Small fabrication shops weld short runs of brackets, frames and boxes on a table. A fenced robot cell takes too much floor and too long to set up for such work. They need a six-axis collaborative welding robot arm that stands on the welding table, carries a MIG torch and can be taught by leading it by hand. The welder works beside it without a fence, so it must notice contact with a person and stop, even with one fault in that function. If power fails, no joint may drop.

The arm works in spatter, grinding dust and splashed water, and is washed down. Its amplifiers and welding source stand in separate cabinets. The torch is a bought 350 A air-cooled unit, held on a round 20 mm diameter. Welding current must not reach the arm. About 1,000 arms are needed a year.

| Item | Target or limit |
|---|---|
| Payload, torch included | 10 kg, centred up to 100 mm ahead of the tool face and 50 mm off its axis |
| Reach, base axis to tool face | at least 1,250 mm |
| Travel, every axis | at least 160° each way |
| Top speed, axes 1–2 / 3–4 / 5–6 | 130 / 180 / 250°/s |
| Repeatability | ±0.2 mm |
| Mass with torch | at most 75 kg |
| Supply | 200 V, 1,000 W averaged over a cycle |
| Sealing | IP67 |
| Contact with people | ISO 10218-1, ISO/TS 15066 |
| Tool face | ISO 9409-1-50-4-M6 |
| Table | four M12 threads on a 188 mm square; two 8 mm dowels 200 mm apart, 30 mm in front of its centre |
| Room on the table | 260 mm wide, 340 mm deep, without the cabinet's plug |

## Design

**Letting the links pass each other**

Travel of 160° each way decides the layout. If the forearm lies in the lower arm's plane, a sleeve that keeps its 63 mm radius up to 150 mm from the elbow meets a 95 mm tube at about 140° from straight. A fork at the elbow only moves the clash to the fork's root. So I step the links sideways. The lower arm runs 186 mm to the left of the base axis, the forearm comes back over that axis, and the wrist stands 162 mm out to the right. Folded back, the forearm passes the lower arm's tube with over 60 mm between them. Every axis can then turn 180° each way, and the controller keeps the links apart in combined poses.

The links are 700 and 500 mm long, with 170 mm from axis 5 to the tool face. The reach is √(1,370² + 162²) = 1,380 mm.

At shoulder, elbow and wrist, one cast knee holds two drives at right angles under a screwed cover. The links between them carry sensors, boards and wires, but no drives.

**What each axis must hold**

Axis 2 is worst with the arm level. I estimate 14.2 kg for the lower arm, 8.7 for the elbow, 4.9 each for forearm and wrist, and 1.5 for the head without the torch. The moment is 9.81 × (10 × 1.47 + 1.5 × 1.30 + 4.9 × 1.20 + 4.9 × 1.00 + 8.7 × 0.73 + 14.2 × 0.35) = 380 N m. The same sum gives about 125 N m at axis 3. Axis 4 sees up to 43 N m with the wrist and tool out sideways, axis 5 about 28 and axis 6 about 5.

I choose strain wave gears, because backlash would show in the seam, and they leave the middle of the joint open. With the flexspline held, the ring gear is the output and the ratio is one more than the nominal figure. At 70% efficiency:

- Axes 1 and 2: 4.3 N m × 161 × 0.7 = 485 N m from the motor; the size 40 gear is rated at 382.
- Axis 3: 2.4 × 121 × 0.7 = 203 N m; the size 32 gear is rated at 178.
- Axes 4 to 6: 0.7 × 101 × 0.7 = 49 N m.

Axis 4 has the wrist's motor but a size 25 gear, for its output bearing. With the forearm level, that bearing takes about 100 to 110 N m of tilt, and an estimated 200 in a brake stop, of 258 allowed.

Each joint has a spring-applied brake. At axis 2 the level arm sends back 380 / 161 × 0.7 = 1.65 N m, and the brake holds 5.

**Feeling a person through a gear**

Motor current is the cheapest contact sensor. But a gear that loses 30% can hide 114 N m at axis 2, which is 83 N at the tool face. Padding would burn in spatter. I put a spoked torque sensor between each gear and its link, after the gear's friction. It is turned and milled from 42CrMo4. The largest has eight spokes, 2.8 mm wide and 11.2 mm deep. At rated torque each takes 382 / (8 × 0.051) = 936 N, or about 255 MPa if I count the whole 8 mm window as free length and ignore its fillets. At the gear's 841 N m peak it is about 560 MPa, so the steel must be quenched and tempered, which the model doesn't specify yet, and the spokes' fatigue life has to be worked out. Alternate spokes carry separate gauge bridges with separate electronics, so a fault in one channel shows against the other. Losing their common supply silences both, so the controller takes silence for a fault too, and stops the arm.

**Castings and drives**

At 1,000 arms a year, cutting the links from solid wastes metal, and pressure dies would serve too few parts. The links are A356, cast with sand cores, heat treated to T6 and milled at their seats. Most are gravity die cast with 5 mm walls; the base has 6 mm. The lower arm is sand cast with a 6 mm wall. Where its tube is 114 mm across, 380 N m gives 380,000 / 52,200 = 7 MPa, so strength doesn't set that wall. The process asks for draft, 2 mm of stock on most machined faces, and housing rims cored to 8 mm between their screw bosses so that they freeze with the wall.

Motor, brake and encoder share one hollow shaft in a turned 6061 frame. Motors, gears, brakes, encoders and bearings are bought. Two dowels clock each sensor to its link, in unequal places, so the link fits one way only.

The forearm is the exception in assembly. Other links are screwed to their sensors through an open end, but no key reaches down this tube. A 7075 hub goes on the sensor first. Two half rings then wedge the forearm's rib onto it, and a sleeve slides down over them. I estimate 35 kN of wedging force, with the faces parting near 770 N m.

**Wires through six turning joints**

Wires outside the arm would snag and burn, so the arm's own wiring runs through the shafts, inside a tube that turns with the output. The torch's 28 mm hose is too thick for that and stays outside, where it can still snag, and a loop could catch the welder. That is a miss. A spring balancer over the table should carry the slack, but two things have to be worked out with the hose on the arm: where it can hang clear of the arm's sweep, and how its pull is allowed for in the contact sensing. The bundle is tied on both sides of each joint with the joint at mid-travel. The shortest free length is 218 mm: 180° / 0.218 m = 826° a metre, and I specify wires that bear at least 900.

The harness parts at plugs on bridges under the three covers. The supply's peak is 200 × 1.414 = 283 V, and braking can lift it to 400 V, so the inlet's power contacts are rated 500 V.

Each turning seam has an axial lip seal on a polished stainless track. Covers sit on flat gaskets, and the base's plates on O-rings.

**Keeping welding current out**

A 21 mm phenolic disc separates tool flange and torch mount. Its two sets of screws never meet: the flange's screw heads lie 2.9 mm below the mount's disc. The torch is held in a slit clamp with a 20 mm bore.

**Assembly and service**

Drives are built on the bench and bolted into the housings. The arm then grows from base to head, each harness being threaded, tied and plugged as its joint closes. Covers, floor plate and side plates then close it, and flange and torch go on last. Under the covers, plugs part the harness link by link. The encoder's cap lifts off over its disc, and the encoders' backup cell slides out behind a side plate.

**Check against the brief**

- **Payload:** to be tested. Estimated masses give 380 of 382 N m at axis 2, which is no real margin. The links must be weighed, and acceleration draws on the gear's 841 N m peak.
- **Reach:** met, 1,380 mm.
- **Travel:** met by the joints, 180° each way. Over the table, though, its top stops the lower arm at about 105° from upright.
- **Speeds:** to be tested for the drives. Lifting the level arm at 130°/s needs 380 × 2.27 / 0.7 = 1,230 W from a 1,200 W motor, and axis 3 at 180°/s needs 125 × 3.14 / 0.7 = 561 W from 500 W, so only briefly. In use they are missed until the safety scanner is there: the torch's nozzle ends about 255 mm beyond the tool face, 1.63 m from the base axis, so the limit of 0.4 m/s leaves the stretched arm 0.4 / 1.63 = 0.245 rad/s, or 14°/s.
- **Supply:** voltage met; average power to be tested, since that one lift exceeds 1,000 W while it lasts.
- **Repeatability:** to be tested. I have left out output encoders, so gear wind-up isn't measured directly.
- **Mass:** met on estimates. The links add up to about 64 kg, so I specify 65.
- **IP67:** to be tested, and separately with wash-down jets, spatter and grinding dust, which immersion doesn't cover.
- **Contact with people:** to be tested, but not met at top speed, nor with the torch's hose hanging loose. At 130°/s the stretched arm's tool face moves at 2.27 × 1.38 = 3.1 m/s. For a chest, ISO/TS 15066 allows 280 N at 25,000 N/m, which with a reduced mass of about 16 kg gives 280 / √(25,000 × 16) = 0.44 m/s. So the controller holds arm and torch to 0.4 m/s, which gives 0.4 × √(25,000 × 16) = 253 N; the limit slows the moves between welds. It may be lifted only while a safety scanner finds nobody within reach, nor so near that he or she could step in before the arm has braked. Where the scanner stands and how far out it must look have to be worked out from measured braking times, and until then the limit stays on. The wire's end could pierce skin even at 0.4 m/s, so before those moves the controller has the wire feeder draw it back into the nozzle, and waits until that is done. The wire stands out 12 mm; the feeder runs back 14, and as much more as the wire has play in its liner. The welding source therefore needs a feeder that can run backward. The pressure under the nozzle's narrow rim is still to be measured. The 16 kg leaves out the shoulder, which turns with axis 1, so the speed limit must be worked out again from weighed links. A chest or hand pinched against the table may bear only 140 N: the torque at which the arm stops and backs off must be set for that, and a way found to keep the welder's head clear. Stopping with one fault, anywhere from gauges to stop circuit, needs a fault analysis and tests.
- **Power failure:** brakes on all six axes; holding to be tested.
- **Teaching by hand:** to be tested; it relies on the torque sensors.
- **Welding current:** insulation to be tested, with dust and spatter on it.
- **Tool face, torch diameter and table pattern:** met, with four M6 on a 50 mm circle, a 20 mm clamp bore, M12 clearance holes on a 188 mm square, and 8 mm dowel holes 200 mm apart, 30 mm in front of the centre.
- **Room on the table:** met, 234 mm over the side plates' screws and 302 mm from datum pad to inlet levers.

Two more weak spots remain. Axis 3's full peak torque would overload axis 4's bearing, so the controller limits the acceleration of axes 2 and 3 to keep the tilt there within the 200 N m of a brake stop. And the button head, the three covers and the forearm's cap may hold small voids; I will section the first castings. The model still lacks the spring balancer and the safety scanner.

design.py (build123d, millimetres) builds the pieces and their assembly, and ends with product, the parts list, where each made piece names the folder of its shop programs. Its other words: bodies: what moves as one, the first standing still; joins: how the copies of a body hold; joints: a tree, each at 0 in the pose drawn; couples: gears, screws, belts and cables; order: each copy with the way it comes from, and how far; show: about six seconds of the product at work; stands: false if it is held, hung or bolted down; mounted: what a wall, door or bench holds; part_of: the larger machine; yearly: how many are made in a year; spec: the ratings, loads, sizes and flows of such a product; drives: what moves each axis; tools: tool points with their payload; harnesses: wires and cables with their ends, holds and runs, cut to length; tolerances: datums, sizes and fits that matter, by piece. Part 1 of 4:

FILE: design.py
"""Six-axis collaborative welding arm, 10 kg payload, sealed, with a MIG torch."""

import math
from collections import Counter
from dataclasses import dataclass, replace
from functools import cache

from build123d import *


# ---------------------------------------------------------------- skeleton
SHOULDER_Z, LOWER_ARM, FOREARM, WRIST_OFFSET, FLANGE_Z = 275, 700, 500, 162, 170
POSE = dict(S=-9.5, L=29, U=116, R=1.5, B=41, T=70)
TRAVEL = 180  # each way, on every axis; the controller keeps to it, and keeps the links clear of each other
TABLE_Z = 19  # the anchor bolts reach this far into the welding table

F0 = Pos(0, 0, TABLE_Z)  # base
F1 = F0 * Pos(0, 0, SHOULDER_Z) * Rot(0, 0, POSE["S"])  # shoulder housing
F2 = F1 * Rot(POSE["L"], 0, 0)  # lower arm
F3 = F2 * Pos(0, 0, LOWER_ARM) * Rot(POSE["U"], 0, 0)  # elbow housing
F4 = F3 * Rot(0, 0, POSE["R"])  # forearm
F5 = F4 * Pos(WRIST_OFFSET, 0, FOREARM) * Rot(POSE["B"], 0, 0)  # wrist housing
F6 = F5 * Rot(0, 0, POSE["T"])  # button head

# ---------------------------------------------------------------- standard sizes
PITCH = {2.5: 0.45, 3: 0.5, 4: 0.7, 5: 0.8, 6: 1, 8: 1.25, 12: 1.75}
TAP_DRILL = {2.5: 2.05, 3: 2.5, 4: 3.3, 5: 4.2, 6: 5, 8: 6.8}
CLEAR = {2.5: 2.7, 3: 3.4, 4: 4.5, 5: 5.5, 6: 6.6, 8: 9, 12: 14}
HEAD_D = {2.5: 4.5, 3: 5.5, 4: 7, 5: 8.5, 6: 10, 8: 13, 12: 18}
HEX_KEY = {2.5: 2, 3: 2.5, 4: 3, 5: 4, 6: 5, 8: 6, 12: 10}
WASHER = {6: (6.4, 12, 1.6), 12: (13, 24, 2.5)}
SLIP, CAST_SLIP = 0.04, 0.1  # come off a pilot's diameter: in a turned seat, and in the milled seat of a casting
BEARING_PRESS, BEARING_BOND, BEARING_SLIDE = 0.012, 0.02, 0.01  # ground k5 journals; the front outer ring is bonded, the rear one slides before its spring
REAM_STOCK, REAM_RUN_OUT = 0.2, 1.5
DOWEL_PLAY, DOWEL_POSITION = 0.02, 0.02  # a link's dowel holes take a stock oversize reamer, which makes them E7; the zone that a sensor's lie in
EDGE_BREAK = 0.4  # the castings' cut outer edges get this chamfer on the mill
BOND = 0.05  # play of a bonded seat
LEAD = -0.5  # lead-in chamfer; at an outline's corner a negative size is a chamfer, a positive one a radius
UP = (Align.CENTER, Align.CENTER, Align.MIN)
DOWN = (Align.CENTER, Align.CENTER, Align.MAX)


def polar(radius, angle):
    return radius * math.cos(math.radians(angle)), radius * math.sin(math.radians(angle))


def circle_of(pcd, count, start=0):
    return [polar(pcd / 2, start + 360 * k / count) for k in range(count)]


def grid_of(length, width):
    return [(x * length / 2, y * width / 2) for x, y in ((1, 1), (-1, 1), (-1, -1), (1, -1))]


# ---------------------------------------------------------------- drives
@dataclass(eq=False)
class Drive:
    """A hollow actuator. z = 0 is the face between frame and gear; the output looks to +z."""

    name: str
    motor: str  # the size whose motor, brake, encoder and bearings it has
    gear: int  # strain wave gear: catalogue size and ratio
    ratio: int
    rated: int  # torque of motor and gear together
    peak: int
    od: float  # output bearing and flexspline brim
    pcd: float
    m: int  # thread of the gear's two bolt circles
    race_d: float
    brim: float
    ring_top: float
    spline_od: float  # circular spline
    out_pcd: float
    out_z: float
    pitch_d: float
    teeth_w: float
    cam_pcd: float  # wave generator
    cam_m: int
    cam_web: float
    flange: float  # frame
    web: float
    pilot_d: float
    shaft_d: float
    shaft_bore: float
    bearing_od: float  # rear bearing
    bearing_w: float
    front_od: float  # front bearing
    spring: tuple  # preloads the bearings: bore, sheet, free height, newtons
    seal_od: float
    key: tuple  # width, length, depth in the shaft
    clip: tuple  # thickness, groove diameter
    snap: tuple  # ring behind the front bearing, series WR: thickness, groove diameter, width
    stator_od: float
    stator_id: float
    stack: float
    lamination: tuple  # tip and width of a tooth, yoke, and a slot's opening
    end_turns: float
    rotor_bore: float
    brake_od: float
    brake_plate: float
    brake_core: float
    brake_gap: float  # the armature's stroke, at most
    post_r: float  # circle of the standoffs
    sensor_t: float
    hub_d: float
    window_w: float
    spoke_w: float
    spoke_root: float
    link_pcd: float
    link_m: int
    link_n: int
    link_web: float
    washer_t: float  # under the link's screws; a hub of 7075 needs none
    dowel: tuple  # between sensor and link: diameter, length, radius of its place, depth in the sensor
    board_post: float  # height of the sensor board's standoffs
    bundle_r: float  # from the axis to the cable bracket's finger
    stay: tuple  # tip of the cable stay: from the axis, and to the side
    screws: tuple  # lengths: mount, frame, cam, sensor, link

    def __post_init__(s):
        s.frame_od = s.stator_od + 14
        s.brake_pcd = s.stator_od + 7
        s.abut_d = (s.shaft_d + s.bearing_od) / 2
        s.front_d, s.track_d, s.disc_d = s.shaft_d + 5, s.shaft_d + 2, s.shaft_d - 2
        s.step_z = s.bearing_w - s.web
        s.rib_z = s.step_z + SPRING_H + SHIM_T
        s.cam_z = s.out_z - s.teeth_w - 1
        s.nose_z = s.cam_z - s.cam_m - 3
        s.front_z = s.nose_z - s.bearing_w
        s.stack_front = -s.web - 1 - s.end_turns
        s.stack_rear = s.stack_front - s.stack
        s.brake_front = s.stack_rear - s.end_turns - 2
        s.clip_z = s.brake_front - 3 * s.brake_plate - 2
        s.brake_rear = s.brake_front - 3 * s.brake_plate - s.brake_core
        s.frame_end = s.brake_rear + BRAKE_FLANGE
        s.rear = s.brake_rear - ENCODER_H
        s.disc_z = s.brake_rear - 1
        s.flex_wall = round(s.pitch_d / 120, 1)
        s.core_bore = 1.2 * s.shaft_d + 6
        s.encoder_od = s.shaft_d + 26
        s.socket_r = s.brake_od / 2 + 5
        s.key_z = s.clip_z + 1.5 + s.key[1] / 2
        s.snap_z = s.front_z - s.snap[0] - SNAP_PLAY
        s.journal_z = s.snap_z - SNAP_LAND
        s.oil_seal_z = s.journal_z - 0.5 - OIL_SEAL_W
        s.nose_seal_z = s.out_z + GASKET_GAP + OIL_SEAL_W + 0.5
        s.tube_od = s.shaft_bore - 1
        s.sensor_od = s.spline_od + 5
        s.spoke_r = s.hub_d / 2 + 1 + s.window_w / 2
        s.rim_r = s.spoke_r + s.window_w / 2
        s.grease_r = s.rim_r + 1.5
        s.sensor_face = s.out_z + s.sensor_t
        s.hub_face = s.sensor_face + s.m + 2
        s.hub_top = s.hub_face + HUB_PILOT
        s.spigot_d = s.tube_od + 10
        s.link_face = s.hub_face + s.link_web
        s.dowel_z = s.hub_face - s.dowel[3]
        s.board_x = math.sqrt(s.post_r**2 - (BOARD_PITCH / 2) ** 2)


GEAR_SCREWS, FRAME_SCREWS, CAM_SCREWS, BRAKE_SCREWS, SPOKES = 12, 4, 4, 4, 8
FRAME_SCREW_TURN, BRAKE_SCREW_TURN, POST_TURN, GAUGE_TURN, BRAKE_SOCKET_TURN, ENCODER_SOCKET_TURN = 15, 45, 118, 75, 80, -80
AIR_GAP, BRAKE_FLANGE, ENCODER_H, ENCODER_EAR, HUB_PILOT, PILOT_DEPTH, GEAR_PILOT = 0.4, 3, 11, 2, 2.5, 3, 1.5
ENCODER_EAR_TURN, ENCODER_PILOT, ENCODER_FIT, TUBE_PLAY = 25, 1, 0.02, 0.3
DISC_HUB_L, DISC_HUB_WALL, DISC_T, READING_GAP, DISC_SCREW_TURNS, DISC_SCREW_L = 6, 3.5, 1, 1, (180, -90), 3
SPRING_H, SPRING_WAVES, SPRING_PLAY, SHIM_T = 1.5, 3, 0.4, 0.3
SNAP_PLAY, SNAP_LAND, SNAP_GAP = 0.1, 1, 4  # of a snap ring: in its groove, the journal behind it, and between its ends
BRAKE_TEETH, BRAKE_TOOTH_H, BRAKE_PLAY = 12, 1.2, 0.05
POST_STUD, GAUGE_HOLE, GAUGE_TAB, GRID_W, TUBE_WALL, FOIL_T = 6, 6, (4, 9), 2, 1.25, 0.3
GASKET_T, GASKET_GAP = 1, 0.8  # free and squeezed
PIN_D, PIN_L, PIN_PLAY, PIN_TURN = 3, 8, 0.1, 45  # lets a drive, or the forearm, go on one way only
LIP_SEAL_H, LIP_SEAL_W, LIP_ROOT, LIP_SQUEEZE, SEAL_CASE_T, SEAL_PRESS = 4, 5, 3.5, 0.8, 0.6, 0.1
OIL_SEAL_W, CORD, CORD_GROOVE = 4, 1.5, (2, 1.2)  # O-rings: cord; width and depth of the groove
SENSOR_LIP, SPOKE_TURN, TUBE_COLLAR, TUBE_PRESS = 3, GAUGE_TURN - 180 / SPOKES, (2, 1.5), 0.08
BRACKET_T, BRACKET_W, STAY_W, FINGER_W, FINGER_H, TAPE_T = 2, 9, 12, 6, 15.5, 0.5
FINGER_HEAD, FINGER_NECK, TIES = (2.5, 10), 11.5, (5, 9.5)  # length and width of the head; from the tip to the neck's root, and to the two ties
BOARD_W, BOARD_L, BOARD_T, BOARD_PITCH, BUS_SOCKET, GAUGE_SOCKET_X = 22, 44, 1.6, 36, (7.5, 7.4), -8
GAUGE_CORES = (("{}_POS", "green"), ("{}_NEG", "white"), ("{}_TEMP", "yellow"), ("+5V_{}", "red"), ("GND", "black"), ("GND", "grey"))  # of a channel; the last is its screen
GAUGE_PINS = {"A": range(7, 13), "B": range(1, 7)}

LARGE = Drive("Large", "Large", gear=40, ratio=160, rated=382, peak=841, od=170, pcd=158, m=6, race_d=141, brim=4, ring_top=33,
              spline_od=135, out_pcd=122, out_z=51, pitch_d=102, teeth_w=18, cam_pcd=55, cam_m=4, cam_web=6,
              flange=10, web=8, pilot_d=145, shaft_d=40, shaft_bore=31, bearing_od=52, bearing_w=7, front_od=58, spring=(45, 0.5, 3.7, 65),
              seal_od=52, key=(4, 25, 2.5), clip=(1.75, 37.5), snap=(1.5, 43.6, 2.3),
              stator_od=115, stator_id=87, stack=25, lamination=(1, 5.5, 3, 2), end_turns=6.5, rotor_bore=72,
              brake_od=96, brake_plate=3, brake_core=13, brake_gap=0.2, post_r=52,
              sensor_t=12, hub_d=92, window_w=8, spoke_w=2.8, spoke_root=2.75, link_pcd=75, link_m=8, link_n=12, link_web=15, washer_t=2, dowel=(6, 24, 40, 9),
              board_post=12, bundle_r=6, stay=(110, 0), screws=(55, 40, 12, 20, 25))
MEDIUM = Drive("Medium", "Medium", gear=32, ratio=120, rated=178, peak=459, od=142, pcd=132, m=5, race_d=117, brim=4, ring_top=27,
               spline_od=110, out_pcd=100, out_z=42, pitch_d=82, teeth_w=14, cam_pcd=44, cam_m=3, cam_web=5,
               flange=9, web=7, pilot_d=120, shaft_d=30, shaft_bore=23, bearing_od=42, bearing_w=7, front_od=47, spring=(35, 0.4, 3.1, 50),
               seal_od=42, key=(3, 20, 1.8), clip=(1.5, 28.6), snap=(1.5, 33.6, 2.3),
               stator_od=100, stator_id=75, stack=15, lamination=(1, 4.8, 2.5, 2), end_turns=6, rotor_bore=62,
               brake_od=82, brake_plate=2.5, brake_core=11.5, brake_gap=0.2, post_r=45,
               sensor_t=10, hub_d=74, window_w=7, spoke_w=2.2, spoke_root=2.25, link_pcd=60, link_m=6, link_n=12, link_web=10, washer_t=2, dowel=(5, 18, 32, 8),
               board_post=12, bundle_r=5, stay=(92, 0), screws=(45, 35, 10, 16, 20))
SMALL = Drive("Small", "Small", gear=20, ratio=100, rated=49, peak=107, od=90, pcd=84, m=3, race_d=74, brim=3, ring_top=19,
              spline_od=70, out_pcd=62, out_z=29, pitch_d=51, teeth_w=9, cam_pcd=31, cam_m=3, cam_web=5,
              flange=7, web=5, pilot_d=76, shaft_d=20, shaft_bore=15, bearing_od=27, bearing_w=4, front_od=32, spring=(23.5, 0.3, 2.5, 20),
              seal_od=28, key=(2, 16, 1.2), clip=(1.2, 19), snap=(1.2, 24, 1.75),
              stator_od=60, stator_id=43, stack=17, lamination=(0.8, 2.6, 2, 1.2), end_turns=3, rotor_bore=33,
              brake_od=49, brake_plate=2, brake_core=9, brake_gap=0.1, post_r=27,
              sensor_t=8, hub_d=42, window_w=5, spoke_w=1, spoke_root=2.25, link_pcd=34, link_m=4, link_n=8, link_web=7, washer_t=2, dowel=(4, 12, 17, 5),
              board_post=8, bundle_r=4, stay=(46, 12), screws=(35, 25, 10, 12, 14))
# R carries forearm, wrist and payload: its bearing allows 258 N m of tilt, and gets 110 at rest and 200 in a brake stop. Its hub lifts at 1000.
ROLL = replace(SMALL, name="Roll", gear=25, od=110, pcd=102, m=4, race_d=91, ring_top=24, spline_od=85, out_pcd=77, out_z=34, pitch_d=64, teeth_w=11,
               flange=8, pilot_d=94, sensor_t=10, hub_d=54, window_w=6, spoke_w=1.6, link_pcd=44, link_m=6, link_n=9, link_web=12, washer_t=0, dowel=(4, 12, 20, 6),
               screws=(40, 30, 10, 16, 20))

# ---------------------------------------------------------------- joints
SEAM_GAP, RING_T, TRACK_T, TRACK_PLAY = 1.5, 2.5, 2, 0.4
WALL, SAND_WALL, STOCK = 5, 6, 2  # of the links, which the foundry treats to T6; stock on their machined faces
HOME_W, HOME_L, HOME_DEPTH = 3, 7, 0.8  # a pair of marks across each seam lines up at zero, which tells the motor's turn; its encoder gives the rest


@dataclass(eq=False)
class Joint:
    """Distances count along the axis, outward from the middle of the housing that carries the motor."""

    name: str
    drive: Drive
    inner: Plane  # the axis in the housing; x points midway between the drive's sockets
    outer: Plane  # the axis in the driven link; x points to the sensor board
    barrel_d: float
    seam: float
    ring_w: float
    seat: float  # of the drive
    speed: int
    seal_d: float
    posts: dict  # heights of the cable brackets' standoffs, which set the length that twists
    stays: dict  # heights of the standoffs under a cable stay, on which the bracket's then stand
    home: tuple  # side of the home marks

    def __post_init__(j):
        j.zero = j.seat + j.drive.flange
        j.brackets = {side: height + (j.stays[side] + BRACKET_T if side in j.stays else 0) for side, height in j.posts.items()}
        j.mouth = j.seam + SEAM_GAP
        j.track_z = j.seam - TRACK_T
        j.face = j.track_z if j.ring_w else j.seam  # without a ring, the seal's track is sunk into the housing
        j.end = max(j.face, j.seat)


def axis(origin, out, side):
    return Plane(origin, x_dir=side, z_dir=out)


MID, LEFT, RIGHT, FRONT, BACK, RISE, FALL = (0, 0, 0), (-1, 0, 0), (1, 0, 0), (0, -1, 0), (0, 1, 0), (0, 0, 1), (0, 0, -1)
J1 = Joint("S", LARGE, axis(MID, FALL, RIGHT), axis((0, 0, SHOULDER_Z), FALL, FRONT), barrel_d=189, seam=113, ring_w=14, seat=129, speed=130,
           seal_d=180, posts=dict(rear=30, front=12), stays={}, home=RIGHT)
J2 = Joint("L", LARGE, axis(MID, LEFT, RISE), axis(MID, LEFT, FALL), barrel_d=189, seam=113, ring_w=14, seat=96, speed=130,
           seal_d=180, posts=dict(rear=12, front=30), stays=dict(front=12), home=FRONT)
J3 = Joint("U", MEDIUM, axis(MID, LEFT, FALL), axis((0, 0, LOWER_ARM), LEFT, RISE), barrel_d=168, seam=101, ring_w=13, seat=96, speed=180,
           seal_d=154, posts=dict(rear=25, front=30), stays=dict(front=20), home=FRONT)
J4 = Joint("R", ROLL, axis(MID, RISE, RIGHT), axis(MID, RISE, RIGHT), barrel_d=126, seam=120, ring_w=14, seat=85, speed=180,
           seal_d=122, posts=dict(rear=12, front=80), stays={}, home=FRONT)
J5 = Joint("B", SMALL, axis(MID, LEFT, FALL), axis((WRIST_OFFSET, 0, FOREARM), LEFT, RISE), barrel_d=121, seam=94, ring_w=12, seat=90, speed=250,
           seal_d=108, posts=dict(front=30), stays=dict(front=15), home=BACK)
J6 = Joint("T", SMALL, axis(MID, RISE, RIGHT), axis(MID, RISE, LEFT), barrel_d=122, seam=68, ring_w=0, seat=61, speed=250,
           seal_d=108, posts=dict(rear=80, front=8), stays=dict(rear=15), home=BACK)
JOINTS = (J1, J2, J3, J4, J5, J6)
THROUGH_SEAT_T = 16  # the ring behind the seat of L is the longest to feed, so it is thinner and drilled through
HUMP_H, HUMP_W, HUMP_R = 73, 52, 22  # ridge on top of the fourth barrel


# ---------------------------------------------------------------- covers and caps
@dataclass(eq=False)
class Lid:
    """A screwed dome on a flat gasket."""

    face: Plane  # on its casting
    dome: list  # (radius, height) from the rim to the crown
    screw_r: float
    scallops: list  # (angle of the first screw, angle of the last)
    opening_r: float
    wall: float = 4
    shifts: tuple = ()  # along x, of each section of a dome that leans
    m: int = 4

    def __post_init__(lid):
        lid.turns = sorted({a for pair in lid.scallops for a in pair})


def slanted(angle, height, shift, side):
    """A housing's mouth: its normal leans from the second barrel's axis toward +x."""
    normal = Vector(math.sin(math.radians(angle)), 0, side * math.cos(math.radians(angle)))
    along = Vector(side * normal.Z, 0, -side * normal.X)
    return Plane(normal * height + along * shift, x_dir=along, z_dir=normal)


LEDGE, SCALLOP_R, SCALLOP_DRAFT, DOME_FLARE, RIM_T, LID_THREAD = 5, 10, 3, 10, 13, 8
WELL_LIP = 2.5  # the mouth of a round screw well is rounded, so that its outer lip ends this thick
CORED_RIM_T, LID_BOSS_W = 8, 9  # a housing's rim is cored out between the bosses of the cover's screws, so that it freezes with the wall
SHOULDER_LID = Lid(slanted(44, 34, -1, 1), [(106, 0), (101, 13), (84, 34), (50, 54), (0, 62)], 98, [(a, a + 45) for a in range(0, 360, 90)], 90)
ELBOW_LID = Lid(slanted(43, 25, 8, -1), [(96, 0), (91, 13), (71, 33), (36, 49), (0, 54)], 88, [(a - 30, a + 30) for a in range(0, 360, 120)], 80)
WRIST_LID = Lid(slanted(28.5, 38, -9, -1), [(74.5, 0), (70.5, 30), (60, 60), (42, 85), (27, 96), (15, 100.5)], 68, [(a - 60, a) for a in range(0, 360, 120)], 60,
                wall=5, shifts=(0, -2.5, -10, -16, -17, -17))
ARM_X, ARM_D = -186, (114, 90)  # lower arm's tube: place, and diameter at axes 2 and 3
FOREARM_D, FOREARM_DRIFT = (95, 76), 10  # forearm's tube at the sleeve and at axis 5, where it lies nearer the wrist
SLEEVE_TAPER, SLEEVE_END = 150, 180
SLEEVE_SEAT_D, SLEEVE_RAMP = 98, 2  # the seat stands above the cast tube, so that the sleeve slides clear of it; a ramp leads its O-ring back on
LOWER_CAP = Lid(J2.outer.offset(250), [(80, 0), (75, 11), (59, 27), (33, 38), (0, 42)], 70, [(a, a) for a in range(45, 360, 90)], 63)
UPPER_CAP = Lid(J3.outer.offset(238), [(71, 0), (67, 10), (53, 24), (29, 34), (0, 37)], 62, [(a, a) for a in range(45, 360, 90)], 55)
FOREARM_CAP = Lid(J5.outer.offset(196), [(51, 0), (48, 10), (39, 22), (22, 31), (0, 34)], 45, [(a - 30, a + 30) for a in range(0, 360, 120)], 39, m=3)
ARM_ENDS = {J2: (LOWER_CAP, 163, 147, 168), J3: (UPPER_CAP, 144, 139, 166), J5: (FOREARM_CAP, 106, 118, 140)}  # cap, diameter, start and end of the taper
BLENDS = {J2: 10, J3: 10, J5: 5}  # between tube and end
BEADED, BEAD_W, BEAD_H = (J3, J5), 7, 1.2  # raised rim under a cap


# ---------------------------------------------------------------- housings
@dataclass(eq=False)
class Knee:
    """Two barrels at right angles, lofted through ovals that fan out from the inner corner, and a bowl under the cover."""

    first: Joint
    second: Joint
    lid: Lid
    rows: list  # (angle, near and far end from the corner, width)
    bowl: list  # (radius, depth under the cover's face, rounding)
    blend: float
    earths: tuple  # angles of the bosses in the cover's mouth: for the earth wire that comes in and the one that goes on
    bridge: tuple  # and for the plug bridge
    ribs: tuple  # of the bridge, one under each plug pair: places along x
    rib_l: float  # to each side
    marks: tuple = ()  # drilled dots beside the second axis's home mark: (angle, radius, distance)


SHOULDER = Knee(J2, J1, SHOULDER_LID, [(15, 4.7, 200, 189), (30, 5, 223, 189), (45, 5.2, 240, 189), (60, 5, 223, 189), (75, 4.7, 200, 189)],
                [(110, 0), (110, 8, 8), (99, 22, 40), (84, 64)], 8, (-67.5, 67.5), (0, 180), (2, -36, 36), 32, ((-3.5, 94, 83), (3.5, 94, 83)))
ELBOW = Knee(J3, J4, ELBOW_LID, [(15, 22.5, 186, 166), (30, 23.5, 186, 162), (45, 24.5, 184, 154), (60, 25, 173, 140), (75, 25, 157, 129)],
             [(99, 0), (99, 20, 50), (84, 50, 60), (52, 84)], 10, (-60, 60), (0, 180), (24, -10), 32)
WRIST = Knee(J5, J6, WRIST_LID, [(15, 7.7, 133, 121), (30, 8.8, 148, 123), (45, 11, 166, 128), (60, 15, 166, 133), (75, 20, 154, 132)],
             [(76, 0), (76, 14, 25), (66, 36, 40), (46, 66)], 10, (-100, 100), (-7, 7), (14, 35), 24)
MARK_D = 3.5
BOSS_W, BOSS_INSET, EARTH_SCREW_L, TOOTHED_WASHER = 12, 7, 8, (8, 1.2)
BONDS = {J2: {"in": (-160, -50)}, J3: {"out": (-160, -50)}, J5: {"in": (180, -75), "out": (-80, -160)}, J6: {"in": (180, -70)}}  # earth screws in a link's web: angle, and way of the lug

# ---------------------------------------------------------------- base
FOOT_W, FOOT_H, FOOT_R, BOLT_PITCH, DRAFT = 220, 15, 14, 188, 2
SKIRT = ((14, 216, 40), (108, 186, 90))  # height, width and corner radius, below and above
NECK_DRAFT = 1
POCKET_X, POCKET_Y, POCKET_R = 78, 58, 14  # inner corner of the bolts' pockets
SIDE_BOX_W, SIDE_BOX_H, SIDE_BOX_SLOPE, EAVE, EAVE_Z = 112, 74, 25, 4, 69
REAR_BOX_W, REAR_BOX_H, REAR_BOX_Y = 152, 114, 118
DATUM_W, DATUM_Y, BOLT_SEAT_D, BOLT_SINK = 28, 111, 26, 1.5
FOOT_PINS, FOOT_PIN_D, FOOT_PIN_DEPTH = ((100, 30), (-100, 30)), 8, 10  # H7, for the table's two ISO 8734 dowels
BOX_WALL, HATCH_THREAD = 12, 7.5  # behind the plates
BULKHEAD_Y = (79, 87)  # between gear and connector box
FLOOR_D, FLOOR_PCD, FLOOR_OPENING, FLOOR_SINK, FLOOR_T, FLOOR_SCREWS, FLOOR_THREAD = 187, 178, 160, 6, 2, 12, 7
HATCH_CORD, HATCH_GROOVE, HATCH_LAND = 2, (2.7, 1.5), 4  # O-rings under the plates: cord, groove, and from the opening to its middle
INLET_STAY_SHIFT, INLET_STAY_POST = -37, 8
EARTH_X, EARTH_Z, EARTH_SEAT_D = 103, 48, 10
TYPE_PLATE, TYPE_Z, RATING_PINS = (56, 14), 76, grid_of(52, 38)
RATING_PLATE, RATING_Z, TAG, TAG_Z, LABEL_T = (58, 44), 46, (48, 10), 119, 0.5
TAG_TURNS, TAG_PIN_PITCH, TAG_HOLE, TAG_PIN_D, TAG_PIN_L, TAG_PIN_HEAD = (-90, 0), 40, 2.2, 2, 4, (3.6, 1.3)
BATTERY_D, BATTERY_L, BATTERY_X, CLIP_REACH, CLIP_T, SUPPLY_BOARD_X, SUPPLY_POST = 14.5, 50.5, 67, 16, 1.2, -65, 8


@dataclass(eq=False)
class Hatch:
    """A flat plate over a window of the base; it is screwed down to the metal, over an O-ring in a groove."""

    size: tuple
    thickness: float
    screws: list
    window: tuple  # width, height, shift upward


SIDE_HATCH = Hatch((90, 54), 3, grid_of(78, 42), (62, 24, -6))
REAR_HATCH = Hatch((138, 98), 4, [*grid_of(124, 84), (0, 42), (0, -42)], (110, 66, 0))
SIDE_FACES = [axis((x * FOOT_W / 2, 0, 41), (x, 0, 0), (0, x, 0)) for x in (1, -1)]
REAR_FACE = axis((0, REAR_BOX_Y, 58), (0, 1, 0), LEFT)
WINDOW_R = 7
INLET_FLANGE, INLET_PITCH, INLET_CUT, INLET_H, INLET_BACK, INLET_DROP = (113, 43), (103, 32), (82, 35), 29, 12, 12  # heavy-duty housing, size 16B to EN 175301-801
INLET_L, INLET_T, SEAL_WASHER = 93, 4, (4.5, 7, 1)
INSERT, INSERT_H, MODULE_W = (79, 33), 13, 14.6
POWER_MODULE, SIGNAL_MODULE = (4, 5, 7, 6.4, 2.5), (4, 9, 2.8, 3.2, 1)  # columns, rows, their pitches, and the pins' diameter
INLET_MODULES = {-1: POWER_MODULE, 0.5: SIGNAL_MODULE, 1.5: SIGNAL_MODULE}  # by their places, in slots from the middle; the power module fills two slots
PEG_X, PEG_Z, PEG_D, LEVER_X, LEVER_Z, LEVER_T = 22, 19, 4, 60, (40, 68), 2

# ---------------------------------------------------------------- forearm's root
# Two half rings wedge the forearm's rib onto the hub's flange with about 35 kN: the faces part at 770 N m, twice what U can put on them.
ROOT_BORE, ROOT_START, RIB_D, RIB_END, ROOT_GROOVE_D, ROOT_GROOVE_END, ROOT_PIN_R = 82, 148, 94, 154, 89, 159, 43.5
HUB_START, HUB_FLANK_Z, FLANK_ANGLE = J4.zero + ROLL.hub_face, 144.5, 20
CLAMP_BORE, CLAMP_OD, CLAMP_START, CLAMP_END, CLAMP_BEVEL, CLAMP_GAP, CLAMP_ROOM = 90, 113, 141, 157.5, 3, 1, 0.5
ROOT_SCREW_X, ROOT_SCREW_SEAT, ROOT_SCREW_Z, ROOT_SCREW_L, ROOT_SINK, ROOT_THREAD = 51.5, 8, 149, 20, 8, 13
SLEEVE_SCREW_TURNS, SLEEVE_SCREW_Z, SLEEVE_SCREW_L, SLEEVE_SCREW_BITE, SLEEVE_POCKET, SLEEVE_CORD_Z = (-67.5, -112.5), 168, 8, 2, (4.1, 1.7), 174
SLEEVE_SPOT_D, SLEEVE_SPOT_H = 6, 4.8  # flats in the cone on which the drill starts, and their height over the seat

# ---------------------------------------------------------------- wrist cover, head and flange
PORT_M, PORT_PITCH, PORT_SEAT_D, LAMP_D, BUTTON_D, PORT_DEPTH = 16, 1, 23, 30, 22, 10
BUTTON_INSERT = (13, 4)  # insulates a button's terminals
LAMP_FACE, RESUME_FACE = Plane(Pos(-17, 0, 100)), Plane(Pos(44.5, -9.5, 64) * Rot(0, 0, -10) * Rot(0, 50, 0))  # on the wrist cover
GRIP_R, GRIP_START, HEAD_END, HEAD_EDGE, HEAD_ROOM, HEAD_ROOM_END, PORT_Z, PORT_R = 50, 80, 164, 9, 42, 146, 127, 47.5
BUTTON_TURNS, SOCKET_TURN, PLUG_TURNS = (-45, 0, 45), -90, (90, 135, -135)
FLANGE_OD, FLANGE_T, FLANGE_SPIGOT, FLANGE_BACK, FLANGE_SCREW_PCD, FLANGE_SCREWS = 80, 6, 64, 20, 72, 8
FLANGE_HOLLOW = ((54, 4), (38, 10))  # in its back: diameters and depths
FLANGE_DOWEL_TURNS = (0, 135)  # between the screws and not opposite each other, so that the flange fits one way only; the first is in line with the ISO pin
FLANGE_DOWEL_SUNK, FLANGE_DOWEL_HOLE, FLANGE_RUN_OUT = 8, 4.3, 0.7  # reamed depths in head and flange; the short run-out leaves the flange's rim closed
ISO_PILOT, ISO_BORE, ISO_PCD, ISO_PIN, ISO_TURN, ISO_DEPTH, ISO_THREAD = 63, 31.5, 50, 6, 45, 6, 10  # ISO 9409-1-50-4-M6

# ---------------------------------------------------------------- torch and its mount
TORCH_TURN, TORCH_LEAN, NECK_BEND = 80, 24, 22
DISC_D, INSULATOR_H, INSULATOR_THREAD, PIN_ROOM, DISC_H, DISC_SPIGOT = 66, 21, 12, 4.5, 9, 5
BRACKET_WIDTH, HEEL, HEEL_R, KNUCKLE, ARM_DEPTH, BLOCK_FROM, BLOCK_TO, BLOCK_DEPTH = 34, -6, 12, (28, 34), 28, 80, 133, 38
BRACKET_HOLES = ((10, 10), (37, 14), (64, 10))  # along the arm, diameter
FOOT_SCREWS, FOOT_GRIP, FOOT_DEPTH = ((4, 9), (4, -9)), 17, 24
TORCH_AT = 120
LUG_FROM, LUG_Y, SLIT, CLAMP_THREAD, CLAMP_SCREWS = 100, 22, 1.5, 14, ((15.5, 10), (15.5, 28))  # clamp on the far side
NECK_D, NECK_STRAIGHT, NECK_R, NECK_TAIL, NOZZLE_L, STICK_OUT = 20, 103, 80, 16, 60, 12
HANDLE_D, HANDLE_L, COLLAR_D, COLLAR_L = 34, 100, 29, 23
OVAL, OVAL_Z, OVAL_TURN = (60, 13), -62, -80


# ================================================================ sketches and features
def corners(points):
    """A closed outline with its corners worked out: (x, y), or (x, y, radius) where an arc leads there (positive: to the left)."""
    out = []
    for before, (x, y, *size), after in zip(points[-1:] + points, points, points[1:] + points[:1]):
        if not size or not size[0]:
            out.append((x, y))
            continue
        here = Vector(x, y)
        back, on = (Vector(*before[:2]) - here).normalized(), (Vector(*after[:2]) - here).normalized()
        reach = -size[0] if size[0] < 0 else size[0] / math.tan(math.radians(back.get_angle(on)) / 2)
        a, b = here + back * reach, here + on * reach
        out += [(a.X, a.Y), (b.X, b.Y) if size[0] < 0 else (b.X, b.Y, math.copysign(size[0], on.cross(back).Z))]
    return out


def outline(points, plane=Plane.XZ):
    """The sketch of a closed outline; on the default plane, the half section of a turned piece."""
    path = corners(points)
    with BuildSketch(plane) as sketch:
        with BuildLine():
            for a, b in zip(path, path[1:] + path[:1]):
                if len(b) == 3:
                    RadiusArc(a[:2], b[:2], -b[2])
                else:
                    Line(a[:2], b)
        make_face()
    return sketch.sketch


def lengthwise(plane):
    """The plane of a half section round that plane's z axis."""
    return Plane(plane.origin, x_dir=plane.x_dir, z_dir=-plane.y_dir)


def turn(points, plane=Plane.XY, mode=Mode.ADD):
    """Revolves (radius, z) points about the plane's z axis."""
    revolve(outline(points, lengthwise(plane)), Axis(plane.origin, plane.z_dir), mode=mode)


def band(bore, od, z0, z1, edge=0):
    return [(bore / 2, z0, edge if bore else 0), (od / 2, z0, edge), (od / 2, z1, edge), (bore / 2, z1, edge if bore else 0)]


def holes(plane, spots, d, depth):
    """Holes that go down from the plane."""
    with Locations(*[plane * Pos(*spot) for spot in spots]):
        Cylinder(d / 2, depth, align=DOWN, mode=Mode.SUBTRACT)


def drill_depth(m, thread):
    return thread + 3 * PITCH[m]


def tapped(plane, spots, m, thread):
    """Blind threads, with the drill's run-out under them."""
    depth, r = drill_depth(m, thread), TAP_DRILL[m] / 2
    with BuildPart(mode=Mode.PRIVATE) as hole:
        turn([(0, 0), (m / 2, 0), (m / 2, -thread), (r, -thread), (r, -depth), (0, -depth - r * math.tan(math.radians(20)))])
    with Locations(*[plane * Pos(*spot) for spot in spots]):
        add(hole.part, mode=Mode.SUBTRACT)


def drilled(seat, d, depth):
    """A blind hole that ends in the point of a 118 degree drill."""
    turn([(0, 0), (d / 2, 0), (d / 2, -depth), (0, -depth - 0.3 * d)], seat, Mode.SUBTRACT)


def reamed(plane, spots, d, depth, run_out=REAM_RUN_OUT):
    """Blind H7 holes, with the drill's run-out under them."""
    holes(plane, spots, round(d - REAM_STOCK, 1), depth + run_out)
    holes(plane, spots, d, depth)


def lead_ins(plane, spots, d):
    """Chamfers the mouths of holes."""
    with Locations(*[plane * Pos(*spot) for spot in spots]):
        Cone(d / 2, d / 2 - LEAD, -LEAD, align=DOWN, mode=Mode.SUBTRACT)


def radial(angle, radius, z):
    """A plane that looks outward from the z axis."""
    return axis((*polar(radius, angle), z), (*polar(1, angle), 0), RISE)


def junction(part, *bodies):
    """The edges along which two fused bodies meet."""
    return [e for e in part.edges() if all(body.shell().distance_to(e @ t) < 0.01 for body in bodies for t in (0.3, 0.7))]


# ================================================================ skins
def barrel_outline(j, inset=0):
    """A barrel's section; the fourth has a ridge on top."""
    r = j.barrel_d / 2 - inset
    with BuildSketch() as sketch:
        if j is J4:
            foot, top = hump_corners(inset)
            with BuildLine():
                FilletPolyline(foot, top, (-top[0], top[1]), (-foot[0], foot[1]), radius=HUMP_R - inset)
                ThreePointArc((-foot[0], foot[1]), (0, -r), foot)
            make_face()
        else:
            Circle(r)
    return sketch.sketch


def hump_corners(inset=0):
    """Where the ridge's flank leaves the barrel, and where it meets the flat top."""
    r = J4.barrel_d / 2
    lean = math.atan2(HUMP_H, HUMP_W / 2) - math.acos(r / math.hypot(HUMP_H, HUMP_W / 2))
    return polar(r - inset, math.degrees(lean)), ((r - inset - (HUMP_H - inset) * math.sin(lean)) / math.cos(lean), HUMP_H - inset)


def knee_ovals(k, wall):
    a, b = k.first, k.second
    reach_a, reach_b = a.seam - a.ring_w, b.seam - b.ring_w
    corner = a.inner.z_dir * reach_a + b.inner.z_dir * reach_b
    rows = [(0, reach_b - a.barrel_d / 2, reach_b + a.barrel_d / 2, a.barrel_d), *k.rows, (90, reach_a - b.barrel_d / 2, reach_a + b.barrel_d / 2, b.barrel_d)]
    ovals = []
    for angle, near, far, width in rows:
        across, along = polar(1, angle)
        way = -b.inner.z_dir * across - a.inner.z_dir * along
        plane = Plane(corner + way * (near + far) / 2, x_dir=way, z_dir=way.cross(Vector(0, 1, 0)))
        ovals.append(Face(Wire([Edge.make_ellipse((far - near) / 2 - wall, width / 2 - wall, plane)])))
    return ovals


def bowl_outline(k, wall, top):
    side = [(r - wall, -depth, *rounding) for r, depth, *rounding in k.bowl]
    return [(0, top), (side[0][0], top), *side[1:], (0, side[-1][1])]


@cache
def knee_skin(k, stock=0):
    """A housing's outside, from ring to ring."""
    with BuildPart() as bend:
        loft(knee_ovals(k, 0))
    with BuildPart() as bowl:
        turn(bowl_outline(k, 0, k.bowl[0][0]), k.lid.face)
    with BuildPart() as skin:
        add([bend.part, bowl.part])
        fillet(junction(skin.part, bend.part, bowl.part), k.blend)
        if k.second is J4:
            foot, top = hump_corners()
            ridge = [(foot[0] - 1, foot[1]), (*top, HUMP_R), (-top[0], top[1], HUMP_R), (1 - foot[0], foot[1])]
            body, length = skin.part, J4.seam - J4.ring_w
            hump = extrude(outline(ridge, Plane.XY), length, dir=RISE)
            fillet([e for e in junction(skin.part, body, hump) if e.center().Z < length - 1], k.blend)
        split(bisect_by=k.lid.face.offset(stock), keep=Keep.BOTTOM)
    return skin.part


def arm_end_outline(j, stock):
    cap, d, start, end = ARM_ENDS[j]
    far = j.outer.to_local_coords(cap.face.origin).Z + BLENDS[j]
    return [(0, j.mouth - stock), (j.barrel_d / 2, j.mouth - stock), (j.barrel_d / 2, start, 25), (d / 2, end, 25), (d / 2, far), (0, far)]


def arm_tube(rows, wall=0):
    """A tapered tube's body through (x, z, diameter) rows."""
    with BuildPart() as tube:
        for x, z, d in rows:
            with BuildSketch(axis((x, 0, z), RISE, LEFT)):
                Circle(d / 2 - wall)
        loft(ruled=True)
    return tube.part


LOWER_TUBE = ((ARM_X, 0, ARM_D[0]), (ARM_X, LOWER_ARM, ARM_D[1]))
FORE_TUBE = ((0, SLEEVE_END, FOREARM_D[0]), (FOREARM_DRIFT, FOREARM, FOREARM_D[1]))


def arm_skin(rows, ends, stock=0):
    """A tapered tube, blended into its side-facing ends."""
    tube = arm_tube(rows)
    with BuildPart() as skin:
        add(tube)
        for j in ends:
            with BuildPart() as end:
                turn(arm_end_outline(j, stock), j.outer)
            fillet(junction(skin.part, tube, end.part), BLENDS[j])
            cap, d = ARM_ENDS[j][:2]
            if j in BEADED:
                r = d / 2 + BEAD_H
                turn([(0, -BEAD_W - 2), (r - 2, -BEAD_W - 2), (r, -BEAD_W), (r, stock + 1), (0, stock + 1)], cap.face)
            turn(band(0, d + 3 * BLENDS[j], stock, 2 * BLENDS[j]), cap.face, Mode.SUBTRACT)
    return skin.part


def dome(lid, wall=0):
    """A lid's outside or, with a wall, the room under it; both go round the screws' scallops."""
    rim, crown = lid.dome[0][0], lid.dome[-1][1]
    points = [(r * (1 - wall / rim), z * (1 - wall / crown)) for r, z in lid.dome]
    with BuildPart() as body:
        if lid.shifts:
            for (r, z), x in zip(points, lid.shifts):
                with BuildSketch(axis((x, 0, z), RISE, (*polar(1, 150), 0))):
                    Circle(r)
            loft()
        else:
            with BuildSketch(Plane.XZ):
                with BuildLine():
                    Spline(*points, tangents=[polar(1, 90 + DOME_FLARE), (-1, 0)])
                    Polyline(points[-1], (0, 0), points[0])
                make_face()
            revolve(axis=Axis.Z)
        for first, last in lid.scallops:
            small = SCALLOP_R if last > first else HEAD_D[lid.m] / 2 + 1
            middle, rise = lid.screw_r + small - HEAD_D[lid.m] / 2 - 1, crown + wall
            for z, r in ((LEDGE - 2 * wall, small + wall), (rise, small + wall + rise * math.tan(math.radians(SCALLOP_DRAFT)))):
                with BuildSketch(Plane.XY.offset(z)):
                    if last > first:
                        SlotArc(Edge.make_circle(middle, start_angle=first, end_angle=last), 2 * r)
                    else:
                        with Locations(Rot(0, 0, first) * Pos(middle, 0)):
                            Circle(r)
            loft(ruled=True, mode=Mode.SUBTRACT)
        if not wall and all(first == last for first, last in lid.scallops):
            skin = body.faces().sort_by(SortBy.AREA)[-1]
            fillet([edge for mouth in skin.inner_wires() for edge in mouth.edges()], WELL_LIP / 2)
    return body.part


def frustum(z0, z1, length, width, radius, draft, at=(0, 0), mode=Mode.ADD):
    """A block with round corners that narrows upward by the draft."""
    less = (z1 - z0) * math.tan(math.radians(draft))
    faces = []
    for z, inset in ((z0, 0), (z1, less)):
        with BuildSketch(Plane((*at, z))) as sketch:
            RectangleRounded(length - 2 * inset, width - 2 * inset, radius - inset)
        faces.append(sketch.sketch.face())
    loft(faces, ruled=True, mode=mode)


BASE_TOP = SHOULDER_Z - J1.mouth


def neck_r(z):
    return J1.barrel_d / 2 + (BASE_TOP - z) * math.tan(math.radians(NECK_DRAFT))

def base_body(wall=0, stock=0):
    """Skirt, neck and the three boxes: their outside or, with a wall, their room."""
    lean, behind = math.tan(math.radians(DRAFT)), BOX_WALL if wall else 0
    with BuildPart() as skirt:
        for z, width, radius in SKIRT:
            with BuildSketch(Plane.XY.offset(z)):
                RectangleRounded(width - 2 * wall, width - 2 * wall, radius - wall)
        loft(ruled=True)
    with BuildPart() as body:
        add(skirt.part)
        if not wall:
            top = BASE_TOP + stock
            with BuildPart() as neck:
                turn([(0, FOOT_H), (neck_r(FOOT_H), FOOT_H), (neck_r(top), top), (0, top)], axis(MID, RISE, (0, 1, 0)))
            fillet(junction(body.part, skirt.part, neck.part), 15)
        for x, y in grid_of(2 * (POCKET_X - wall + 40), 2 * (POCKET_Y - wall + 40)):
            frustum(FOOT_H - 2, SKIRT[1][0] + 5, 80, 80, POCKET_R + wall, -NECK_DRAFT, (x, y), Mode.SUBTRACT)
        low = FOOT_H - 1 if wall else -stock
        x, y, z = FOOT_W / 2 - behind, SIDE_BOX_W / 2 - wall, SIDE_BOX_H - wall
        with BuildPart():  # side boxes, with sloping roofs; the eaves stay when their faces are milled
            extrude(outline([(-y, low), (y, low), (y - 100 * lean, low + 100), (100 * lean - y, low + 100)], Plane.YZ), x + 3 * EAVE, both=True)
            slope, eave = math.tan(math.radians(SIDE_BOX_SLOPE)), 0 if wall else EAVE
            face = [(x, low)] if wall else [(x + eave + z * lean, low)] if stock else [(x, low), (x, EAVE_Z), (x + eave, EAVE_Z)]
            half = [*face, (x + eave, z - eave * slope), (x - 30, z + 30 * slope)]
            extrude(outline(half + [(-a, b) for a, b in reversed(half)]), 70, both=True, mode=Mode.INTERSECT)
        x, y, z = REAR_BOX_W / 2 - wall, REAR_BOX_Y - behind, REAR_BOX_H - wall
        with BuildPart():  # connector box
            extrude(outline([(-x, low), (x, low), (x - z * lean / 2, z, 4), (z * lean / 2 - x, z, 4)]), y + 3 * stock, dir=(0, 1, 0))
            extrude(outline([(30, low), (y + 2.8 * stock, low), (y + stock, z + 1), (30, z + 1)], Plane.YZ), 90, both=True, mode=Mode.INTERSECT)
    return body.part


def base_skin(stock=0):
    with BuildPart() as skin:
        frustum(-stock, FOOT_H, FOOT_W - 0.4, FOOT_W - 0.4, FOOT_R, DRAFT)
        add(base_body(0, stock))
        pad = [(-DATUM_W / 2 - 0.5, -stock), (DATUM_W / 2 + 0.5, -stock), (DATUM_W / 2, FOOT_H), (-DATUM_W / 2, FOOT_H)]
        with BuildPart():  # datum pad
            extrude(outline(pad), DATUM_Y + 2 * stock, dir=(0, -1, 0))
            if stock:
                split(bisect_by=axis((0, -DATUM_Y - stock, 0), (0, 1, -0.04), RIGHT))
    return skin.part


def head_skin(stock=0):
    """A collar that narrows into a grip, round at the back and with a flat for each button."""
    corner = GRIP_R / math.cos(math.radians(22.5))
    with BuildPart() as collar:
        r, z = J6.barrel_d / 2, J6.mouth
        turn([(0, z - stock), (r, z - stock), (r - 0.2, z + 5, 8), (GRIP_R - 6, z + 38), (0, z + 38)], J6.outer)
    with BuildPart() as grip:
        with BuildSketch(Plane.XY.offset(GRIP_START)):
            with BuildLine():
                FilletPolyline((0, -GRIP_R), *[polar(corner, a) for a in (-67.5, -22.5, 22.5, 67.5)], (0, GRIP_R), radius=20)
                ThreePointArc((0, GRIP_R), (-GRIP_R, 0), (0, -GRIP_R))
            make_face()
        extrude(amount=HEAD_END - GRIP_START, taper=NECK_DRAFT)
        fillet(grip.edges().group_by(Axis.Z)[-1], HEAD_EDGE)
    with BuildPart() as skin:
        add([collar.part, grip.part])
        fillet(junction(skin.part, collar.part, grip.part), 30)
    return skin.part


# ================================================================ castings
def counterbores(plane, top, rows):
    """Bores (diameter, floor) that step down from the face at top, each with a lead-in."""
    points, lip = [(0, top + 1), (rows[0][0] / 2 + 1, top + 1), (rows[0][0] / 2 + 1, top)], top
    for d, floor in rows:
        points += [(d / 2, lip, LEAD), (d / 2, floor)]
        lip = floor
    turn([*points, (0, lip)], plane, Mode.SUBTRACT)


def mount_thread(s):
    return s.screws[0] - s.ring_top - s.flange + 2 * PITCH[s.m]


def boss_start(j):
    """Where the ring of metal behind a drive's seat begins."""
    if j is J2:
        return j.seat - THROUGH_SEAT_T
    return min(j.seat - math.ceil(drill_depth(j.drive.m, mount_thread(j.drive))) - 3, j.face - 2)


def seat_bores(j):
    track = [] if j.ring_w else [(j.barrel_d - 2 * RING_T + TRACK_PLAY, j.track_z)]
    return track + [(j.drive.od + 2, j.seat)] * (j.seat < j.seam) + [(j.drive.pilot_d, boss_start(j) - 2)]


def boss_spots(k, angles):
    return [polar(k.lid.opening_r - BOSS_INSET, angle) for angle in angles]


def housing_room(k, reach=1):
    """The sand core's shape, with its three mouths."""
    with BuildPart() as room:
        loft(knee_ovals(k, WALL))
        turn(bowl_outline(k, WALL, k.bowl[0][0]), k.lid.face)
        split(bisect_by=k.lid.face.offset(-CORED_RIM_T), keep=Keep.BOTTOM)
        for j in (k.first, k.second):
            start = min(boss_start(j), j.seam - j.ring_w - 4)
            turn(band(0, j.barrel_d + 40, start, j.seam), j.inner, Mode.SUBTRACT)
        for j in (k.first, k.second):
            start, r = min(boss_start(j), j.seam - j.ring_w - 4) - 1, j.drive.pilot_d / 2 - STOCK
            wide = j.barrel_d / 2 - RING_T - WALL - 2
            throat = [(wide, start), (wide, boss_start(j) - 8, 4), (r, boss_start(j))] if j.seat > j.seam else [(r, start)]
            end, gear = j.end + reach, j.drive.od / 2 + 1 - STOCK
            mouth = [(r, j.seat + STOCK), (gear, j.seat + STOCK, 2), (gear, end)] if j.face - j.seat > 5 * STOCK else [(r, end)]
            turn([(0, start), *throat, *mouth, (0, end)], j.inner)
        turn(band(0, 2 * k.lid.opening_r, -RIM_T - 1, reach), k.lid.face)
        with BuildSketch(k.lid.face.offset(-RIM_T)):  # bosses for the cover's screws, the earth screws and the plug bridge; all run into the wall
            for angle in k.lid.turns:
                SlotCenterPoint(polar(k.bowl[0][0], angle), polar(k.lid.screw_r, angle), LID_BOSS_W)
            for angle in k.earths + k.bridge:
                SlotCenterPoint(polar(k.bowl[0][0], angle), *boss_spots(k, [angle]), BOSS_W)
        extrude(amount=RIM_T + reach, mode=Mode.SUBTRACT)
    return room.part


def lid_spots(lid):
    return [polar(lid.screw_r, a) for a in lid.turns]


def home_slot(j):
    """The floor of a housing's home mark."""
    return axis(j.inner.z_dir * (j.seam - j.ring_w - HOME_L) + Vector(j.home) * (j.barrel_d / 2 - HOME_DEPTH), j.home, j.inner.z_dir)


def home_notch(j):
    """Where a link's home mark starts, in its seam face."""
    return axis(j.outer.offset(j.mouth).origin + Vector(j.home) * ((j.barrel_d + HOME_W) / 2 - HOME_DEPTH), -j.outer.z_dir, j.home)


def mark_seats(k):
    return [Plane(k.second.inner.location * radial(*mark).location) for mark in k.marks]


def make_housing(k):
    with BuildPart() as housing:
        add(knee_skin(k))
        for j in (k.first, k.second):
            if j.ring_w:  # seat of the ring
                extrude(j.inner.offset(j.face) * barrel_outline(j, RING_T), j.ring_w, dir=-j.inner.z_dir)
            if j.seat > j.seam:  # spigot that reaches into the base
                turn(band(0, j.drive.od, j.face - 2, j.seat, LEAD), j.inner)
        add(housing_room(k), mode=Mode.SUBTRACT)
        for j in (k.first, k.second):
            counterbores(j.inner, j.end, seat_bores(j))
            tapped(j.inner.offset(j.seat), circle_of(j.drive.pcd, GEAR_SCREWS), j.drive.m, mount_thread(j.drive))
            reamed(j.inner.offset(j.seat), [pin_spot(j.drive)], PIN_D, PIN_L / 2)
            with BuildSketch(home_slot(j)):
                SlotOverall(HOME_L, HOME_W)
            extrude(amount=WALL, mode=Mode.SUBTRACT)
        tapped(k.lid.face, lid_spots(k.lid) + boss_spots(k, k.earths + k.bridge), k.lid.m, LID_THREAD)
        for seat in mark_seats(k):
            drilled(seat.offset(3), MARK_D, 3)
    return housing.part


def make_shoulder_housing():
    return make_housing(SHOULDER)


def make_elbow_housing():
    return make_housing(ELBOW)


def make_wrist_housing():
    return make_housing(WRIST)


def backward(plane):
    return Plane(plane.origin, x_dir=plane.x_dir, z_dir=-plane.z_dir)


def mouth_bores(j):
    """Seat of the lip seal and room of the output bearing in a driven link, as (diameter, distance)."""
    s = j.drive
    return [(j.seal_d, j.mouth + LIP_SEAL_W), (s.od + 2, j.zero + s.ring_top + s.m + 1.5)]


def web_rear(j):
    return j.zero + j.drive.hub_face


def gear_room(j, reach=1):
    """Half section of the cored room round gear and sensor."""
    (seal, shoulder), (ring, deep) = mouth_bores(j)
    narrow, r = j.drive.sensor_od / 2 + 4, ring / 2 - STOCK
    return [(0, j.mouth - reach), (seal / 2 - STOCK, j.mouth - reach), (seal / 2 - STOCK, shoulder - STOCK - 3), (r, shoulder - STOCK), (r, deep + 1),
            (narrow, deep + 1 + r - narrow), (narrow, web_rear(j) - STOCK, 3), (0, web_rear(j) - STOCK)]


def web_stock(j):
    """On the front of a link's web; the sand-cast lower arm needs more."""
    return STOCK if j in (J2, J3) else 1


def board_room(j, r, rim, opening_r, end):
    """Half section of the cored room in front of a link's web."""
    front = j.zero + j.drive.link_face + web_stock(j)
    return [(0, front), (r, front, 3), (r, rim, 3), (opening_r, rim), (opening_r, end), (0, end)]


def post_spots(s):
    return [polar(s.post_r, side * POST_TURN) for side in (1, -1)]


def board_spots(s):
    return [(s.board_x, side * BOARD_PITCH / 2) for side in (1, -1)]


def gauge_spot(s):
    """On the sensor's rim, between two screws and midway between two spokes."""
    return polar(s.rim_r + GAUGE_TAB[0] / 2, GAUGE_TURN)


def bond_spots(j):
    return [polar(j.drive.post_r, angle) for angle, _ in BONDS[j].values()]


def dowel_spots(s):
    """Between the screws, and not opposite each other, so that a link fits one way only."""
    return [polar(s.dowel[2], 180 - 360 * (gap - 0.5) / s.link_n) for gap in (1, s.link_n // 2)]


def dowel_hole(s):
    return s.dowel[1] - s.dowel[3] + 0.3


def cable_hole(s):
    return s.tube_od - 1


def web_face_d(j):
    return {J1: FLOOR_OPENING - 4, J5: 2 * FOREARM_CAP.opening_r - 4}.get(j, 2 * j.drive.post_r + 9)


def web_back_d(s):
    """Faced flat for the sensor's hub, and so far that its rim screws stay clear of the web."""
    return s.sensor_od + 1


def link_web(j):
    """The web by which a link is screwed to its torque sensor. The pilot lies inside the screws, so that the web has no step where it bends."""
    s = j.drive
    front, thick = j.outer.offset(j.zero + s.link_face), s.link_web
    holes(j.outer.offset(web_rear(j)), [(0, 0)], web_back_d(s), STOCK + 0.5)
    counterbores(backward(j.outer), -web_rear(j), [(s.spigot_d, -web_rear(j) - PILOT_DEPTH)])
    holes(backward(front), [(0, 0)], web_face_d(j), web_stock(j) + 0.5)
    counterbores(front, 0, [(cable_hole(s), -thick)])
    holes(front, link_spots(s), CLEAR[s.link_m], thick)
    if s.washer_t:
        holes(front, dowel_spots(s), s.dowel[0] + DOWEL_PLAY, thick)
    else:  # blind, since no ring shuts the dowels in
        reamed(backward(j.outer.offset(web_rear(j))), rear_spots(dowel_spots(s)), s.dowel[0] + DOWEL_PLAY, dowel_hole(s))
    holes(front.offset(web_stock(j)), [gauge_spot(s)], GAUGE_HOLE, thick + web_stock(j))
    holes(front, post_spots(s) + board_spots(s), 3, thick)
    if j in BONDS:
        holes(front, bond_spots(j), 4, thick)


def link_end(j):
    """All that is machined where a cast link meets its drive."""
    counterbores(backward(j.outer), -j.mouth, [(d, -z) for d, z in mouth_bores(j)])
    holes(home_notch(j), [(0, 0)], HOME_W, HOME_L)
    link_web(j)


def cap_distance(j):
    return j.outer.to_local_coords(ARM_ENDS[j][0].face.origin).Z


def arm_room(rows, ends, reach=1):
    with BuildPart() as room:
        add(arm_tube(rows, SAND_WALL if J2 in ends else WALL))
        for j in ends:
            cap, d = ARM_ENDS[j][:2]
            front, far = j.zero + j.drive.link_face + web_stock(j), cap_distance(j)
            turn([*[(r - 1 if r else 0, z) for r, z, *_ in arm_end_outline(j, 0)[:4]], (d / 2 - 1, front + 4), (0, front + 4)], j.outer, Mode.SUBTRACT)
            turn(board_room(j, d / 2 - WALL, far - RIM_T, cap.opening_r, far + reach), j.outer)
    return room.part


def arm_ends(ends):
    for j in ends:
        cap = ARM_ENDS[j][0]
        turn(gear_room(j), j.outer, Mode.SUBTRACT)
        link_end(j)
        tapped(cap.face, lid_spots(cap), cap.m, LID_THREAD)


def make_lower_arm():
    with BuildPart() as arm:
        add(arm_skin(LOWER_TUBE, (J2, J3)))
        add(arm_room(LOWER_TUBE, (J2, J3)), mode=Mode.SUBTRACT)
        arm_ends((J2, J3))
    return arm.part


SLEEVE_SEATS = [radial(a, SLEEVE_SEAT_D / 2, SLEEVE_SCREW_Z) for a in SLEEVE_SCREW_TURNS]
ROOT_PIN_SPOT, ROOT_NOTCH = (ROOT_PIN_R, 0), (PIN_D + SLIP, PIN_L / 2 + 0.5)
CLAMP_FACE = axis((0, CLAMP_GAP / 2, ROOT_SCREW_Z), FRONT, RIGHT)
CLAMP_SEAT = axis((ROOT_SCREW_X, ROOT_SCREW_SEAT, ROOT_SCREW_Z), BACK, RIGHT)


def root_room(reach=1):
    r = ROOT_BORE / 2 - STOCK
    return [(0, ROOT_START - reach), (r, ROOT_START - reach), (r, SLEEVE_END + 2), (0, SLEEVE_END + 2)]


def seat_ramp(stock=0):
    """From the sleeve's seat down to the tube; it stays as cast."""
    step = (SLEEVE_SEAT_D - FOREARM_D[0]) / 2
    return [(SLEEVE_SEAT_D / 2 + stock, SLEEVE_END - SLEEVE_RAMP * (1 + stock / step)), (FOREARM_D[0] / 2, SLEEVE_END), (0, SLEEVE_END)]


def make_forearm():
    r, rib, groove = SLEEVE_SEAT_D / 2, RIB_D / 2, ROOT_GROOVE_D / 2
    with BuildPart() as arm:
        add(arm_skin(FORE_TUBE, (J5,)))
        turn([(0, ROOT_START), (rib, ROOT_START, LEAD), (rib, RIB_END), (groove, RIB_END), (groove, ROOT_GROOVE_END), (r, ROOT_GROOVE_END, LEAD), *seat_ramp()],
             axis(MID, RISE, LEFT))
        add(arm_room(FORE_TUBE, (J5,)), mode=Mode.SUBTRACT)
        counterbores(backward(Plane.XY), -ROOT_START, [(ROOT_BORE, -SLEEVE_END - 1)])
        arm_ends((J5,))
        with Locations((*ROOT_PIN_SPOT, ROOT_START)):
            Box(RIB_D - ROOT_BORE, *ROOT_NOTCH, align=UP, mode=Mode.SUBTRACT)
        for seat in SLEEVE_SEATS:
            drilled(seat, *SLEEVE_POCKET)
    return arm.part


def on_flank(r):
    """A point of the cone on which the clamp wedges."""
    return r, HUB_FLANK_Z + (r - RIB_D / 2) * math.tan(math.radians(FLANK_ANGLE))


def root_hub_section():
    r, front = (ROOT_BORE - CAST_SLIP) / 2, HUB_START + ROLL.link_web
    toe = RIB_D / 2 - (HUB_FLANK_Z - HUB_START) / math.tan(math.radians(FLANK_ANGLE))
    return [(0, HUB_START), (toe, HUB_START), on_flank(RIB_D / 2), (RIB_D / 2, ROOT_START, -0.3), (r, ROOT_START, 0.4), (r, front, -1), (0, front)]


def make_forearm_hub():
    """A thick disc on the sensor: its outside centres the forearm, and its flange takes the clamp."""
    with BuildPart() as hub:
        turn(root_hub_section())
        link_web(J4)
        holes(level(ROOT_START), [ROOT_PIN_SPOT], PIN_D, ROOT_START - HUB_START)
    return hub.part


def clamp_section():
    bore, floor, r = CLAMP_BORE / 2, RIB_D / 2 + CLAMP_ROOM, CLAMP_OD / 2
    return [(bore, CLAMP_START, -0.3), (r, CLAMP_START, LEAD), (r, CLAMP_END, -CLAMP_BEVEL), (bore, CLAMP_END, -0.3), (bore, RIB_END), (floor, RIB_END), on_flank(floor), on_flank(bore)]


def make_forearm_clamp():
    """One of two like halves: a screw passes one end, and the other half's screw goes into the other."""
    with BuildPart() as half:
        turn(clamp_section())
        split(bisect_by=CLAMP_FACE, keep=Keep.BOTTOM)
        holes(CLAMP_SEAT, [(0, 0)], CLEAR[4], ROOT_SCREW_SEAT)
        with BuildSketch(CLAMP_SEAT):  # room for the head
            SlotCenterPoint((ROOT_SINK / 2, 0), (0, 0), ROOT_SINK)
        extrude(amount=CLAMP_OD / 4, mode=Mode.SUBTRACT)
        tapped(CLAMP_FACE, [(-ROOT_SCREW_X, 0)], 4, ROOT_THREAD)
    return half.part
